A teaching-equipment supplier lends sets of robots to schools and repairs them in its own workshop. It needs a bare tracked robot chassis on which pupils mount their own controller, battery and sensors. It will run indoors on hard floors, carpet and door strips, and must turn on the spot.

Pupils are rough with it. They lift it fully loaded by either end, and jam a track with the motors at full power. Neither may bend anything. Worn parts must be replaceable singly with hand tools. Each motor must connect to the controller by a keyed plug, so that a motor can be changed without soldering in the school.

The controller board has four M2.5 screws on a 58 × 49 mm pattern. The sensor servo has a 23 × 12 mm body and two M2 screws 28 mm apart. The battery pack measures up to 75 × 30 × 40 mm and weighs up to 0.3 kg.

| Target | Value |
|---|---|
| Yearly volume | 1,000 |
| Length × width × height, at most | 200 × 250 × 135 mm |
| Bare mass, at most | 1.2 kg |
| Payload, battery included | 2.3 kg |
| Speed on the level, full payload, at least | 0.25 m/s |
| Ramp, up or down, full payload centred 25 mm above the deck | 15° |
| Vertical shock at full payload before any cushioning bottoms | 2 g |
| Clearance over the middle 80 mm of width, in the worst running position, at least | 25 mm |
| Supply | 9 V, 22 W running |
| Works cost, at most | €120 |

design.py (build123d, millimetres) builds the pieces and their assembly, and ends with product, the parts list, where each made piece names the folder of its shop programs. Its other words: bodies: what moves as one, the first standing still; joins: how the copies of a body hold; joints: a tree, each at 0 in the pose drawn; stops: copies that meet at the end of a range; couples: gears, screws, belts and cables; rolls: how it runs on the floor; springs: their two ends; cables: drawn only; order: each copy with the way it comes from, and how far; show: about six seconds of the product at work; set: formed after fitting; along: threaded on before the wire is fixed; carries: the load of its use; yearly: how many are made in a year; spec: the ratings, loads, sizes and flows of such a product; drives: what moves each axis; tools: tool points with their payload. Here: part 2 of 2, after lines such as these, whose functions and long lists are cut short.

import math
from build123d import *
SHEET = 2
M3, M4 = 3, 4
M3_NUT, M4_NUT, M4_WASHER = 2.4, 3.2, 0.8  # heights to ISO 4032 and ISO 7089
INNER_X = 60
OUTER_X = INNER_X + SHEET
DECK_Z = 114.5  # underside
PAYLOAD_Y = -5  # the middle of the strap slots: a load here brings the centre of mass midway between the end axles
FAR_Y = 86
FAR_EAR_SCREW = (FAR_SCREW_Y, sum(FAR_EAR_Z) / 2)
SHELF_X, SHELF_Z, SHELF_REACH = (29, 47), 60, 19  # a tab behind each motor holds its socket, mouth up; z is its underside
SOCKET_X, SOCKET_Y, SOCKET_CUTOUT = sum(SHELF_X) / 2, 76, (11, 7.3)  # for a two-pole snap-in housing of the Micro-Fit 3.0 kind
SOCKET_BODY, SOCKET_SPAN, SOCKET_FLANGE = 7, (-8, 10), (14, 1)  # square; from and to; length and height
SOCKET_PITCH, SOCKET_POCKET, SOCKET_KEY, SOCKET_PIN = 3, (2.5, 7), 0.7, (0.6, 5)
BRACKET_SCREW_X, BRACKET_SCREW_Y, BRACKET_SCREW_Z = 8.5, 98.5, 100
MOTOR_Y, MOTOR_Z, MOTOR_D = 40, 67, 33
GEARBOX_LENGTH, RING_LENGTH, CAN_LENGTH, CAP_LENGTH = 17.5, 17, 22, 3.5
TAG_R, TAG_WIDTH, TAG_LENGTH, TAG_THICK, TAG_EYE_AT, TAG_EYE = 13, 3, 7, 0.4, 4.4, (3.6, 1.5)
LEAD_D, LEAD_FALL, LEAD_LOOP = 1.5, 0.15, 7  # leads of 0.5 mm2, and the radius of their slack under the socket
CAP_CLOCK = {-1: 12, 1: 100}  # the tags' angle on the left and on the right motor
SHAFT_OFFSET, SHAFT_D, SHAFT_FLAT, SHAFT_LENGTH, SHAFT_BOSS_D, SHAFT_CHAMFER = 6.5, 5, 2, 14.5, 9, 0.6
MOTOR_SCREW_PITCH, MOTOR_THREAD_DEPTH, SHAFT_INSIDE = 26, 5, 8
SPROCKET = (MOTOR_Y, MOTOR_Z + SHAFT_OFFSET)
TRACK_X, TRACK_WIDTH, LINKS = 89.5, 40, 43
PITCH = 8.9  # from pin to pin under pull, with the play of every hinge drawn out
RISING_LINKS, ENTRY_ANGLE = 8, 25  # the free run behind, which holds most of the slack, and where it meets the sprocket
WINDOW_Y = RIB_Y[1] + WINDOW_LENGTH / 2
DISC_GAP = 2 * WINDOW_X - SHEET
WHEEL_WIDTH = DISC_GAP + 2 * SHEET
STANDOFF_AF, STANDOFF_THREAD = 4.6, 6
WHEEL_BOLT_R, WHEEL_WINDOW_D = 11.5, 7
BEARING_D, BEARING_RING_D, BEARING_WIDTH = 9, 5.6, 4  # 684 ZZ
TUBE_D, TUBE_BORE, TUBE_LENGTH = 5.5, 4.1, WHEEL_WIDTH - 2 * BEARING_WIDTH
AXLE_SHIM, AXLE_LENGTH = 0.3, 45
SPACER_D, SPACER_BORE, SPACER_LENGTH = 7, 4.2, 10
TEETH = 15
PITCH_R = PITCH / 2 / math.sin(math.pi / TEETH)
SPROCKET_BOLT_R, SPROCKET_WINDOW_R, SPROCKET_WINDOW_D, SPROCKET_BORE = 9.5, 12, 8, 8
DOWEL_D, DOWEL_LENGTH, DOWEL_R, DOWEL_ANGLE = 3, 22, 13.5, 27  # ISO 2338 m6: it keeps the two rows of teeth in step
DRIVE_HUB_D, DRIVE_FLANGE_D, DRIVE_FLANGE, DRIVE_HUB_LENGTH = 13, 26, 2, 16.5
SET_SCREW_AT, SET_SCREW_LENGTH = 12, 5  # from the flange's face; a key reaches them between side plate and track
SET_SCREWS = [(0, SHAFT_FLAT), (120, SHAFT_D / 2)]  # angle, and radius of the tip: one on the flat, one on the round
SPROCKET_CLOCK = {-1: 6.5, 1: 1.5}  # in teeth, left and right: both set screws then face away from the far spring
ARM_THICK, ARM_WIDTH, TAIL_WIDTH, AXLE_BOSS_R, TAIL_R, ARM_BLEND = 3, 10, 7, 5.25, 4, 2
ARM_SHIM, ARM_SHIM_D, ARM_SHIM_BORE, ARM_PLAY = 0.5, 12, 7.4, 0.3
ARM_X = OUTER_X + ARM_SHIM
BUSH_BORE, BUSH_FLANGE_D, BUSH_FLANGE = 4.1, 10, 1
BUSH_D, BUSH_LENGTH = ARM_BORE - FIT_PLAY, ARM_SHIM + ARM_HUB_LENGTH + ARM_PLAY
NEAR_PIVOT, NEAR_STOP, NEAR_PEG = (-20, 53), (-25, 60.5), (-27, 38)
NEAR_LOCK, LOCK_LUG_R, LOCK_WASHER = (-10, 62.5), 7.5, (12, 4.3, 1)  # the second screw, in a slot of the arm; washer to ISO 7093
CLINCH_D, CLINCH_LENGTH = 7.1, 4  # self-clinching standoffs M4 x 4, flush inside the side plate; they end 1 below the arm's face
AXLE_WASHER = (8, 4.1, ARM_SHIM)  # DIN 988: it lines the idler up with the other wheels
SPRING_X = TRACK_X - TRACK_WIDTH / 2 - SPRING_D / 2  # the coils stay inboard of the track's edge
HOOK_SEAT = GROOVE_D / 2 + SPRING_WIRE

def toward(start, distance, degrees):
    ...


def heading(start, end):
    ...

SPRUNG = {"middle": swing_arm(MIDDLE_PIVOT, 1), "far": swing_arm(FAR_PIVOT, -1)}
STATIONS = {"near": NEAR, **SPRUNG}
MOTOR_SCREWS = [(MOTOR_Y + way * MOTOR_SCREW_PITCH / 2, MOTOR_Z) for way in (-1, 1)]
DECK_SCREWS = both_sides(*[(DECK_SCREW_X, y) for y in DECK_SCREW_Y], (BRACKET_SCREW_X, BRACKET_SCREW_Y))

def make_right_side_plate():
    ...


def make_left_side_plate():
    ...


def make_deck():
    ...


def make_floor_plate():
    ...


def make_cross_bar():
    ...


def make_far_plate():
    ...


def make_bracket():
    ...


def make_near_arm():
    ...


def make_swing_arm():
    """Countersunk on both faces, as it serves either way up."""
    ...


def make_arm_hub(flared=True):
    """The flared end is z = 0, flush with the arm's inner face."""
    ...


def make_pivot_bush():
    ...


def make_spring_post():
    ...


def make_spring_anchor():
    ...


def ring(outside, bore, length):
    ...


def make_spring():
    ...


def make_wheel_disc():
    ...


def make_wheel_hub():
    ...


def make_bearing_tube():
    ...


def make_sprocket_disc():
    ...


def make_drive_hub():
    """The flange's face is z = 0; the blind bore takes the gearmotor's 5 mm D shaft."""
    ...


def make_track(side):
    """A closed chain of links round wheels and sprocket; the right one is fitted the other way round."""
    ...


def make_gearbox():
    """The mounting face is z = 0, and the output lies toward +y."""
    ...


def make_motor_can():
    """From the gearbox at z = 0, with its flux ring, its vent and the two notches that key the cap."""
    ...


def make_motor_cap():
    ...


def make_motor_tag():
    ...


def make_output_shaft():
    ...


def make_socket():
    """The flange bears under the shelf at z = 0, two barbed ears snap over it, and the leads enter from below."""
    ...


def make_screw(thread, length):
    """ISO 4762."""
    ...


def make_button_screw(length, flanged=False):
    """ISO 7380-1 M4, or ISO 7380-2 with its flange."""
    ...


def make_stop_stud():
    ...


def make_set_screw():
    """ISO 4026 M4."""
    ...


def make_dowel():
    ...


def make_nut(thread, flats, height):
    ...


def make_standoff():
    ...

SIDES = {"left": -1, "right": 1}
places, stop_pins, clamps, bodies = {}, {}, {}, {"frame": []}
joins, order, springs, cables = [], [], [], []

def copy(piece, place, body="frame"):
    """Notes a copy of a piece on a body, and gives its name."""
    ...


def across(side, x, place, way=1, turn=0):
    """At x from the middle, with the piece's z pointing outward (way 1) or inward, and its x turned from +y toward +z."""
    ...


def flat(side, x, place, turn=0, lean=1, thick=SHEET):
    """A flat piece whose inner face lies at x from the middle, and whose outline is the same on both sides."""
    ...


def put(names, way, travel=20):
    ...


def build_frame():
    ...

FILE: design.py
def build_motor(label, side):
    """The gearmotor on its side plate, and the leads from its tags to its socket, which are soldered and crimped on the bench."""
    axis, cap_x, clock = (MOTOR_Y, MOTOR_Z), INNER_X - GEARBOX_LENGTH - CAN_LENGTH, CAP_CLOCK[side]
    tags = [toward(axis, TAG_R, clock + turn) for turn in (0, 180)]
    unit = [copy("Gearbox", across(side, INNER_X, axis, 1, 90 - 90 * side)),
            copy("Motor can", across(side, INNER_X - GEARBOX_LENGTH, axis, -1, clock)),
            copy("Motor cap", across(side, cap_x, axis, -1, clock)),
            *(copy("Motor tag", across(side, cap_x - CAP_LENGTH, tag, -1, clock)) for tag in tags),
            copy("Output shaft", across(side, INNER_X, SPROCKET, 1, sprocket_turn(side)), f"{label} sprocket")]
    order.extend([{"put": unit, "path": [[-side * (SHAFT_LENGTH + 1.5), 0, 0], [0, 60, 0]]},
                  put([copy("Screw M3x6", across(side, OUTER_X, place)) for place in MOTOR_SCREWS], [side, 0, 0])])
    eye, behind, entry = cap_x - CAP_LENGTH - TAG_EYE_AT, MOTOR_Y + MOTOR_D / 2, SHELF_Z + SOCKET_SPAN[0]
    loop_x, loop_z = SOCKET_X - LEAD_LOOP, entry - LEAD_LOOP
    for (y, z), way, colour in zip(tags, (1, -1), ("red", "black")):
        pole, level = SOCKET_Y + way * SOCKET_PITCH / 2, z - LEAD_FALL * (behind - y)
        cables.append({"d": LEAD_D, "finish": f"{colour} plastic", "through": [
            ["frame", [side * eye, y, z], [0, 1, -LEAD_FALL]], ["frame", [side * eye, behind, level], [0, 1, -LEAD_FALL]],
            ["frame", [side * (loop_x - 1.5 * LEAD_LOOP), pole - LEAD_LOOP, (level + loop_z) / 2], [side * LEAD_LOOP, LEAD_LOOP, loop_z - level]],
            ["frame", [side * loop_x, pole, loop_z], [side, 0, 0]], ["frame", [side * SOCKET_X, pole, entry], [0, 0, 1]]]})


def disc_pair(side, body, piece, centre, bolt_r, turn, flange=0):
    """Two discs on three standoffs; gives the steps that fit them from either side."""
    out, inward, inner = [side, 0, 0], [-side, 0, 0], TRACK_X - WHEEL_WIDTH / 2
    bolts = [(toward(centre, bolt_r, turn + angle), turn + angle) for angle in (0, 120, 240)]
    discs = [copy(piece, flat(side, x, centre, turn), body) for x in (inner, inner + SHEET + DISC_GAP)]
    return [put(discs[0], out if flange else inward),
            put([copy("Standoff", across(side, TRACK_X, bolt, 1, angle), body) for bolt, angle in bolts], out, 30),
            put([copy("Screw M3x8" if flange else "Screw M3x6", across(side, inner - flange, bolt, -1), body) for bolt, _ in bolts], inward),
            put(discs[1], out),
            put([copy("Screw M3x6", across(side, inner + WHEEL_WIDTH, bolt), body) for bolt, _ in bolts], out)]


def wheel_steps(label, side, name, blade, arm_x):
    """A wheel on its arm, whose inner face lies at arm_x. The axle's two nuts clamp the arm; the nylon spacer only takes up the end play."""
    lever, wheel = f"{label} {name} arm", f"{label} {name} wheel"
    out, inward, axle = [side, 0, 0], [-side, 0, 0], STATIONS[name]["axle"]
    inner, outer, face = TRACK_X - WHEEL_WIDTH / 2, TRACK_X + WHEEL_WIDTH / 2, ARM_X + ARM_THICK
    hub = copy("Wheel hub", across(side, TRACK_X, axle), wheel)
    bearings = [[copy("Bearing outer ring", across(side, x, axle), wheel), copy("Bearing inner ring", across(side, x, axle), lever)] for x in (inner, outer - BEARING_WIDTH)]
    joins.extend([bearing[0], hub, "press"] for bearing in bearings)
    packing = [put(copy("Axle washer", across(side, arm_x + ARM_THICK, axle), lever), inward)] if name == "near" else []
    return [{"put": [hub]}, put(bearings[0], inward), put(copy("Bearing tube", across(side, inner + BEARING_WIDTH, axle), lever), out, 30), put(bearings[1], out),
            *disc_pair(side, wheel, "Wheel disc", axle, WHEEL_BOLT_R, 20 if name == "middle" else 90),
            put(copy("Axle shim", across(side, outer, axle), lever), out),
            put(copy("Screw M4x45", across(side, outer + AXLE_SHIM, axle), lever), out, 60),
            put(copy("Axle shim", across(side, inner - AXLE_SHIM, axle), lever), inward, 35),
            put(copy("Axle spacer", across(side, face + M4_NUT, axle), lever), inward, 35),
            put(copy("Nut M4", across(side, face, axle), lever), inward),
            *packing, put("@" + blade, inward, 30),
            put(copy("Washer M4", across(side, arm_x, axle, -1), lever), inward),
            put(copy("Nut M4", across(side, arm_x - M4_WASHER, axle, -1, 90), lever), inward)]


def build_idler(label, side):
    """The near arm is pushed forward by its peg until the track hangs right; the screws of pivot and slot then clamp it."""
    lever, out, face = f"{label} near arm", [side, 0, 0], OUTER_X + ARM_THICK
    blade = copy("Near arm", flat(side, OUTER_X, NEAR_PIVOT, thick=ARM_THICK), lever)
    stop_pins[lever] = copy("Stop stud", across(side, face, NEAR_STOP), lever)
    peg = copy("Screw M3x8", across(side, face, NEAR_PEG), lever)
    washer = copy("Lock washer", across(side, face, NEAR_LOCK))
    screws = [copy("Flange screw M4x10", across(side, face, NEAR_PIVOT)), copy("Flange screw M4x6", across(side, face + LOCK_WASHER[2], NEAR_LOCK))]
    clamps[lever] = {"holds_by": [washer, blade]}
    joins.append([stop_pins[lever], blade, "press"])
    order.extend([{"group": blade, "steps": [{"put": [blade]}, put([stop_pins[lever], peg], out)]},
                  {"group": lever, "steps": wheel_steps(label, side, "near", blade, OUTER_X)},
                  put("@" + lever, out, 40), put(washer, out, 45), put(screws, out, 50)])


def build_road_wheel(label, side, name, station):
    """A swing arm with its hub, post and wheel on its pivot, and the spring from its post to its anchor."""
    lever, out, inward, flange = f"{label} {name} arm", [side, 0, 0], [-side, 0, 0], OUTER_X + BUSH_LENGTH + BUSH_FLANGE
    pivot, post, anchor = station["pivot"], station["stop"], station["anchor"]
    blade = copy("Swing arm", flat(side, ARM_X, pivot, 0, station["lean"], ARM_THICK), lever)
    hub = copy("Arm hub", across(side, ARM_X, pivot), lever)
    stop_pins[lever] = copy("Spring post", across(side, ARM_X, post), lever)
    joins.extend([[hub, blade, "stake"], [stop_pins[lever], blade, "press"]])
    aim = heading(post, anchor)
    start, end = ([side * SPRING_X, *toward(place, way * HOOK_SEAT, aim)] for place, way in ((post, -1), (anchor, 1)))
    spring = copy("Spring", Location(Plane(start, x_dir=(0, *toward((0, 0), 1, aim + 90 * side)), z_dir=(0, *toward((0, 0), 1, aim)))))
    springs.append({"copy": spring, "from": [lever, start], "to": ["frame", end]})
    order.extend([{"group": blade, "steps": [{"put": [blade]}, put(hub, out), put(stop_pins[lever], inward)]},
                  {"group": lever, "steps": wheel_steps(label, side, name, blade, ARM_X)},
                  put(copy("Arm shim", across(side, OUTER_X, pivot)), out), put("@" + lever, out, 40),
                  put(copy("Pivot bush", across(side, flange, pivot, -1)), out, 45),
                  put(copy("Button screw M4x20", across(side, flange, pivot)), out, 50),
                  put(copy("Washer M4", across(side, INNER_X, pivot, -1)), inward),
                  put(copy("Nut M4", across(side, INNER_X - M4_WASHER, pivot, -1)), inward),
                  put(spring, out, 45)])


def sprocket_turn(side):
    """The angle of a tooth that stands in a link's window; the right track runs the other way round."""
    return ENTRY_ANGLE + SPROCKET_CLOCK[side] * 360 / TEETH - side * math.degrees(math.atan2(WINDOW_Y - PITCH / 2, PITCH_R))


def build_sprocket(label, side):
    body, inner, turn = f"{label} sprocket", TRACK_X - WHEEL_WIDTH / 2, sprocket_turn(side)
    out = [side, 0, 0]
    hub = copy("Drive hub", across(side, inner, SPROCKET, 1, turn), body)
    first, *rest = disc_pair(side, body, "Sprocket disc", SPROCKET, SPROCKET_BOLT_R, turn, DRIVE_FLANGE)
    dowel = copy("Dowel", across(side, inner, toward(SPROCKET, DOWEL_R, turn + DOWEL_ANGLE)), body)
    joins.extend([dowel, disc, "press"] for disc in bodies[body] if disc.startswith("Sprocket disc"))
    order.extend([{"group": body, "steps": [{"put": [hub]}, {**first, "travel": 30}, put(dowel, out, 30), *rest]}, put("@" + body, out, 45)])
    for angle, tip in SET_SCREWS:
        radial = [0, *toward((0, 0), 1, turn + side * angle)]
        seat = Plane((side * (inner - SET_SCREW_AT), *toward(SPROCKET, tip + SET_SCREW_LENGTH, turn + side * angle)), z_dir=radial)
        order.append(put(copy("Set screw", Location(seat), body), radial))


def build_track(label, side):
    track = copy(f"{label.title()} track", Pos(side * TRACK_X, 0, 0))
    order.append({"put": [track], "in_place": "wound"})
    return track


def build_deck():
    up, down, near, far = [0, 0, 1], [0, 0, -1], [0, -1, 0], [0, 1, 0]
    facing = lambda x, y, z, way, turn=0: Location(Plane((x, y, z), x_dir=(1, 0, 0), z_dir=(0, way, 0))) * Rot(Z=turn)
    screws = [copy("Screw M3x8", Pos(x, y, DECK_Z + SHEET)) for x, y in DECK_SCREWS]
    nuts = [copy("Nut M3", Pos(x, y, DECK_Z - SHEET - M3_NUT) * Rot(Z=30 * (y < FAR_Y))) for x, y in DECK_SCREWS]
    plate = copy("Far plate", facing(0, FAR_Y + SHEET, 0, -1))
    sockets = [copy("Motor socket", Pos(side * SOCKET_X, SOCKET_Y, SHELF_Z)) for side in SIDES.values()]
    joins.extend([socket, plate, "snap"] for socket in sockets)
    order.extend([put(copy("Deck", Pos(0, 0, DECK_Z)), up), put(copy("Bracket", Location()), far), put(screws, up), put(nuts, down, 8),
                  put(plate, down, 80),
                  put([copy("Screw M3x8", facing(side * BRACKET_SCREW_X, FAR_Y + 2 * SHEET, BRACKET_SCREW_Z, 1)) for side in SIDES.values()], far),
                  put([copy("Nut M3", facing(side * BRACKET_SCREW_X, FAR_Y, BRACKET_SCREW_Z, -1, 30)) for side in SIDES.values()], near, 8),
                  *(put(copy("Screw M3x8", across(side, OUTER_X, FAR_EAR_SCREW)), [side, 0, 0]) for side in SIDES.values()),
                  *(put(copy("Nut M3", across(side, INNER_X - SHEET, FAR_EAR_SCREW, -1)), [-side, 0, 0], 8) for side in SIDES.values()),
                  put(sockets, down, 14)])


build_frame()
for label, side in SIDES.items():
    build_motor(label, side)
for label, side in SIDES.items():
    build_idler(label, side)
    for name, station in SPRUNG.items():
        build_road_wheel(label, side, name, station)
    build_sprocket(label, side)
tracks = {label: build_track(label, side) for label, side in SIDES.items()}
build_deck()


def copies(piece, shape):
    return [place * shape for place in places[piece]]


if __name__ == "__main__":
    assembly = Compound(children=[
        *copies("Left track", make_track(-1)),  # Left track
        *copies("Right track", make_track(1)),  # Right track
        *copies("Left side plate", make_left_side_plate()),  # Left side plate
        *copies("Right side plate", make_right_side_plate()),  # Right side plate
        *copies("Floor plate", make_floor_plate()),  # Floor plate
        *copies("Cross bar", make_cross_bar()),  # Cross bar
        *copies("Deck", make_deck()),  # Deck
        *copies("Bracket", make_bracket()),  # Bracket
        *copies("Far plate", make_far_plate()),  # Far plate
        *copies("Near arm", make_near_arm()),  # Near arm
        *copies("Swing arm", make_swing_arm()),  # Swing arm
        *copies("Pivot bush", make_pivot_bush()),  # Pivot bush
        *copies("Arm hub", make_arm_hub()),  # Arm hub
        *copies("Spring post", make_spring_post()),  # Spring post
        *copies("Spring anchor", make_spring_anchor()),  # Spring anchor
        *copies("Spring", make_spring()),  # Spring
        *copies("Wheel disc", make_wheel_disc()),  # Wheel disc
        *copies("Wheel hub", make_wheel_hub()),  # Wheel hub
        *copies("Bearing tube", make_bearing_tube()),  # Bearing tube
        *copies("Sprocket disc", make_sprocket_disc()),  # Sprocket disc
        *copies("Drive hub", make_drive_hub()),  # Drive hub
        *copies("Gearbox", make_gearbox()),  # Gearbox
        *copies("Motor can", make_motor_can()),  # Motor can
        *copies("Motor cap", make_motor_cap()),  # Motor cap
        *copies("Motor tag", make_motor_tag()),  # Motor tag
        *copies("Output shaft", make_output_shaft()),  # Output shaft
        *copies("Motor socket", make_socket()),  # Motor socket
        *copies("Bearing outer ring", ring(BEARING_D, BEARING_RING_D + 0.1, BEARING_WIDTH)),  # Bearing outer ring
        *copies("Bearing inner ring", ring(BEARING_RING_D, M4, BEARING_WIDTH)),  # Bearing inner ring
        *copies("Standoff", make_standoff()),  # Standoff
        *copies("Axle spacer", ring(SPACER_D, SPACER_BORE, SPACER_LENGTH)),  # Axle spacer
        *copies("Axle shim", ring(TUBE_D, TUBE_BORE, AXLE_SHIM)),  # Axle shim
        *copies("Axle washer", ring(*AXLE_WASHER)),  # Axle washer
        *copies("Lock washer", ring(*LOCK_WASHER)),  # Lock washer
        *copies("Dowel", make_dowel()),  # Dowel
        *copies("Arm shim", ring(ARM_SHIM_D, ARM_SHIM_BORE, ARM_SHIM)),  # Arm shim
        *copies("Clinch standoff", ring(CLINCH_D, M4, CLINCH_LENGTH)),  # Clinch standoff
        *copies("Stop stud", make_stop_stud()),  # Stop stud
        *copies("Washer M4", ring(9, 4.3, M4_WASHER)),  # Washer M4
        *copies("Nut M3", make_nut(M3, 5.5, M3_NUT)),  # Nut M3
        *copies("Nut M4", make_nut(M4, 7, M4_NUT)),  # Nut M4
        *copies("Set screw", make_set_screw()),  # Set screw
        *copies("Screw M3x6", make_screw(M3, 6)),  # Screw M3x6
        *copies("Screw M3x8", make_screw(M3, 8)),  # Screw M3x8
        *copies("Flange screw M4x6", make_button_screw(6, flanged=True)),  # Flange screw M4x6
        *copies("Flange screw M4x10", make_button_screw(10, flanged=True)),  # Flange screw M4x10
        *copies("Button screw M4x20", make_button_screw(20)),  # Button screw M4x20
        *copies("Screw M4x45", make_screw(M4, AXLE_LENGTH)),  # Screw M4x45
    ])

PAYLOAD_KG = 2.3
RATED_TORQUE, STALL_TORQUE, FREE_RPM = 0.29, 0.93, 150
PLATE = {"material": "aluminium 5052-H32", "finish": "aluminium"}
ARM_PLATE = {**PLATE, "material": "aluminium 6061-T6"}  # the arms are flat, and twisted by their overhung wheels
PIN_STEEL = {"material": "free-cutting steel 11SMnPb30", "finish": "blackened steel"}
GEARMOTOR = "DC gear motor, 33 mm of the 33GB-520 kind, brushed, 9 V 1.2 A (4.5 A stalled), 50:1 spur gearbox, 150 rpm, 5 mm D shaft, suppression capacitor inside"
SOCKET = "two-pole keyed connector housing of the Micro-Fit 3.0 kind, 5 A, with snap-in panel ears and crimped pins"


def tapped(thread, pitch, start, end):
    return {"male": False, "d": thread, "pitch": pitch, "from": start, "to": end}


def first_on(body, piece):
    return next(name for name in bodies[body] if name.startswith(piece))


def drive(degrees):
    return {f"{label} sprocket": degrees for label in SIDES}


def lift(**arms):
    return {f"{label} {name} arm": degrees for label in SIDES for name, degrees in arms.items()}


product = {
    "name": "Tracked robot chassis with sprung road wheels",
    "yearly": 1000,
    "pieces": {
        **{name: {"folder": name.lower().replace(" ", "_"), **PLATE} for name in (
            "Left side plate", "Right side plate", "Floor plate", "Cross bar", "Deck", "Bracket", "Far plate", "Wheel disc", "Sprocket disc")},
        "Near arm": {"folder": "near_arm", **ARM_PLATE},
        "Swing arm": {"folder": "swing_arm", **ARM_PLATE},
        "Pivot bush": {"folder": "pivot_bush", "material": "brass C360", "finish": "brass"},
        "Arm hub": {"folder": "arm_hub", "material": "stainless steel 304", "finish": "stainless steel", "set": True},
        "Spring post": {"folder": "spring_post", **PIN_STEEL},
        "Spring anchor": {"folder": "spring_anchor", **PIN_STEEL},
        "Spring": {"folder": "spring", "material": "spring steel", "finish": "zinc steel"},
        "Wheel hub": {"folder": "wheel_hub", "material": "stainless steel 303", "finish": "stainless steel"},
        "Bearing tube": {"folder": "bearing_tube", "material": "brass C360", "finish": "brass"},
        "Drive hub": {"folder": "drive_hub", "material": "aluminium 6061-T6", "finish": "aluminium"},
        **{f"{label.title()} track": {"bought": f"plastic model track, {TRACK_WIDTH} wide, chain of {LINKS} links on steel pins, pitch {PITCH} under pull",
                                      "material": "acetal (POM)", "finish": "#2b2d30 plastic", "grams": 78} for label in SIDES},
        "Gearbox": {"bought": GEARMOTOR, "material": "steel", "finish": "zinc steel", "grams": 42,
                    "threads": [tapped(M3, 0.5, [x, 0, 0], [x, 0, -MOTOR_THREAD_DEPTH]) for x in (-MOTOR_SCREW_PITCH / 2, MOTOR_SCREW_PITCH / 2)]},
        "Motor can": {"bought": GEARMOTOR, "material": "steel", "finish": "zinc steel", "grams": 52},
        "Motor cap": {"bought": GEARMOTOR, "material": "PA6", "finish": "black plastic", "grams": 4},
        "Motor tag": {"bought": GEARMOTOR, "material": "brass", "finish": "brass", "grams": 0.05},
        "Output shaft": {"bought": GEARMOTOR, "material": "steel", "finish": "steel", "grams": 3},
        "Motor socket": {"bought": SOCKET, "material": "PA6", "finish": "black plastic", "grams": 1.2},
        "Bearing outer ring": {"bought": "BEARING 684"},
        "Bearing inner ring": {"bought": "BEARING 684"},
        "Standoff": {"bought": "brass hexagon standoff M3 x 17, tapped both ends", "material": "brass", "finish": "brass", "grams": 1.9,
                     "threads": [tapped(M3, 0.5, [0, 0, way * DISC_GAP / 2], [0, 0, way * (DISC_GAP / 2 - STANDOFF_THREAD)]) for way in (-1, 1)]},
        "Axle spacer": {"bought": "nylon spacer 4.2 x 7 x 10", "material": "PA6", "finish": "#c9d6de plastic", "grams": 0.3},
        "Axle shim": {"bought": "shim washer 4 x 5.5 x 0.3", "material": "stainless steel", "finish": "stainless steel", "grams": 0.03},
        "Axle washer": {"bought": "shim washer DIN 988, 4 x 8 x 0.5", "material": "steel", "finish": "steel", "grams": 0.15},
        "Lock washer": {"bought": "large washer ISO 7093, 4.3 x 12 x 1", "material": "steel", "finish": "blackened steel", "grams": 0.8},
        "Dowel": {"bought": f"ISO2338 {DOWEL_D}x{DOWEL_LENGTH}"},
        "Arm shim": {"bought": "PTFE shim washer 7.4 x 12 x 0.5", "material": "PTFE", "finish": "white plastic", "grams": 0.08},
        "Clinch standoff": {"bought": "STANDOFF M4x4", "finish": "zinc steel"},
        "Stop stud": {"bought": "round-head grooved drive stud ISO 8746, 4 x 8", "material": "steel", "finish": "blackened steel", "grams": 1.3},
        "Button screw M4x20": {"bought": "ISO7380 M4x20", "finish": "blackened steel"},
        **{f"Flange screw M4x{length}": {"bought": f"flanged button head screw ISO 7380-2, M4 x {length}", "material": "steel", "finish": "blackened steel",
                                         "threads": [{**tapped(M4, 0.7, [0, 0, 0], [0, 0, -length]), "male": True}]} for length in (6, 10)},
        "Washer M4": {"bought": "ISO7089 M4", "finish": "zinc steel"},
        "Nut M3": {"bought": "ISO4032 M3", "finish": "zinc steel"},
        "Nut M4": {"bought": "ISO4032 M4", "finish": "zinc steel"},
        "Set screw": {"bought": "ISO4026 M4x5", "finish": "blackened steel"},
        **{f"Screw {size}": {"bought": f"ISO4762 {size}", "finish": "blackened steel"} for size in ("M3x6", "M3x8", "M4x45")},
    },
    "bodies": bodies,
    "joins": joins,
    "joints": [
        *({"name": f"{label} sprocket", "type": "hinge", "on": "frame", "moves": f"{label} sprocket", "at": [side * TRACK_X, *SPROCKET], "axis": [1, 0, 0]} for label, side in SIDES.items()),
        *({"name": f"{label} {name} arm", "type": "hinge", "on": "frame", "moves": f"{label} {name} arm", "at": [side * (ARM_X + ARM_THICK / 2), *station["pivot"]],
           "axis": [-station["lean"], 0, 0], "range": station["range"], **clamps.get(f"{label} {name} arm", {})} for label, side in SIDES.items() for name, station in STATIONS.items()),
        *({"name": f"{label} {name} wheel", "type": "hinge", "on": f"{label} {name} arm", "moves": f"{label} {name} wheel", "at": [side * TRACK_X, *station["axle"]],
           "axis": [1, 0, 0]} for label, side in SIDES.items() for name, station in STATIONS.items()),
    ],
    "stops": [{"joint": f"{label} {name} arm", "at": end, "between": [stop_pins[f"{label} {name} arm"], f"{label.title()} side plate-1"]}
              for label in SIDES for name, station in STATIONS.items() for end in station["range"]],
    "springs": springs,
    "couples": [{"follows": f"{label} {name} wheel", "drive": f"{label} sprocket", "belt": tracks[label],
                 "between": [first_on(f"{label} {name} wheel", "Wheel disc"), first_on(f"{label} sprocket", "Sprocket disc")]} for label in SIDES for name in STATIONS],
    "rolls": {"along": [0, 1, 0], "wheels": [[f"{label} middle wheel", first_on(f"{label} middle wheel", "Wheel disc")] for label in SIDES], "driven_by": "left middle wheel"},
    "drives": [{"joint": f"{label} sprocket", "by": [f"Gearbox-{n}", f"Output shaft-{n}"], "rated": RATED_TORQUE, "peak": STALL_TORQUE, "speed": 6 * FREE_RPM, "brake": False}
               for n, label in enumerate(SIDES, 1)],
    "tools": [{"on": "Deck-1", "at": [0, PAYLOAD_Y, DECK_Z + SHEET], "payload_kg": PAYLOAD_KG}],
    "carries": [{"on": ["Deck-1"], "newtons": round(9.81 * PAYLOAD_KG)}],
    # The chassis is sold without controller, battery, sensors, brakes or encoders, and has no board of its own.
    # Rail: 9 V (7.2 to 12), 2.4 A running and 9 A stalled, from the buyer's battery through its fuse and main switch, which stops both drives.
    # Left motor: H-bridge A of the buyer's controller, plugged from above into Motor socket-1, a red and a black lead of 0.5 mm2; 1.2 A rated, 4.5 A stalled.
    # Right motor: H-bridge B, Motor socket-2, likewise. Each red lead has a resettable fuse under a sleeve, which holds 1.6 A and trips above 3.2 A. Each bridge brakes by shorting its motor. No lead crosses a joint.
    "cables": cables,
    # Every thread but those of the near arms' clamps takes threadlocker. M4: 1.5 N m, set screws 1. M3: 0.6 N m. The M4x45 axles are ordered in class 12.9. The near arms are set and clamped last, with the tracks on.
    "order": order,
    "show": [{"move": drive(360), "seconds": 1.5},
             {"move": {**drive(480), **lift(middle=28, far=5)}, "seconds": 0.7, "steady": True},
             {"move": {**drive(600), **lift(middle=0, far=0)}, "seconds": 0.7, "steady": True},
             {"move": drive(720), "seconds": 0.7},
             {"move": drive(0), "seconds": 2.4}],
    "spec": {"size": [219, 177, 119.5], "volts": 9, "watts": 22,
             "loads": [{"joint": f"{label} sprocket", "newton_metres": STALL_TORQUE} for label in SIDES],
             "grams": 1000},
}
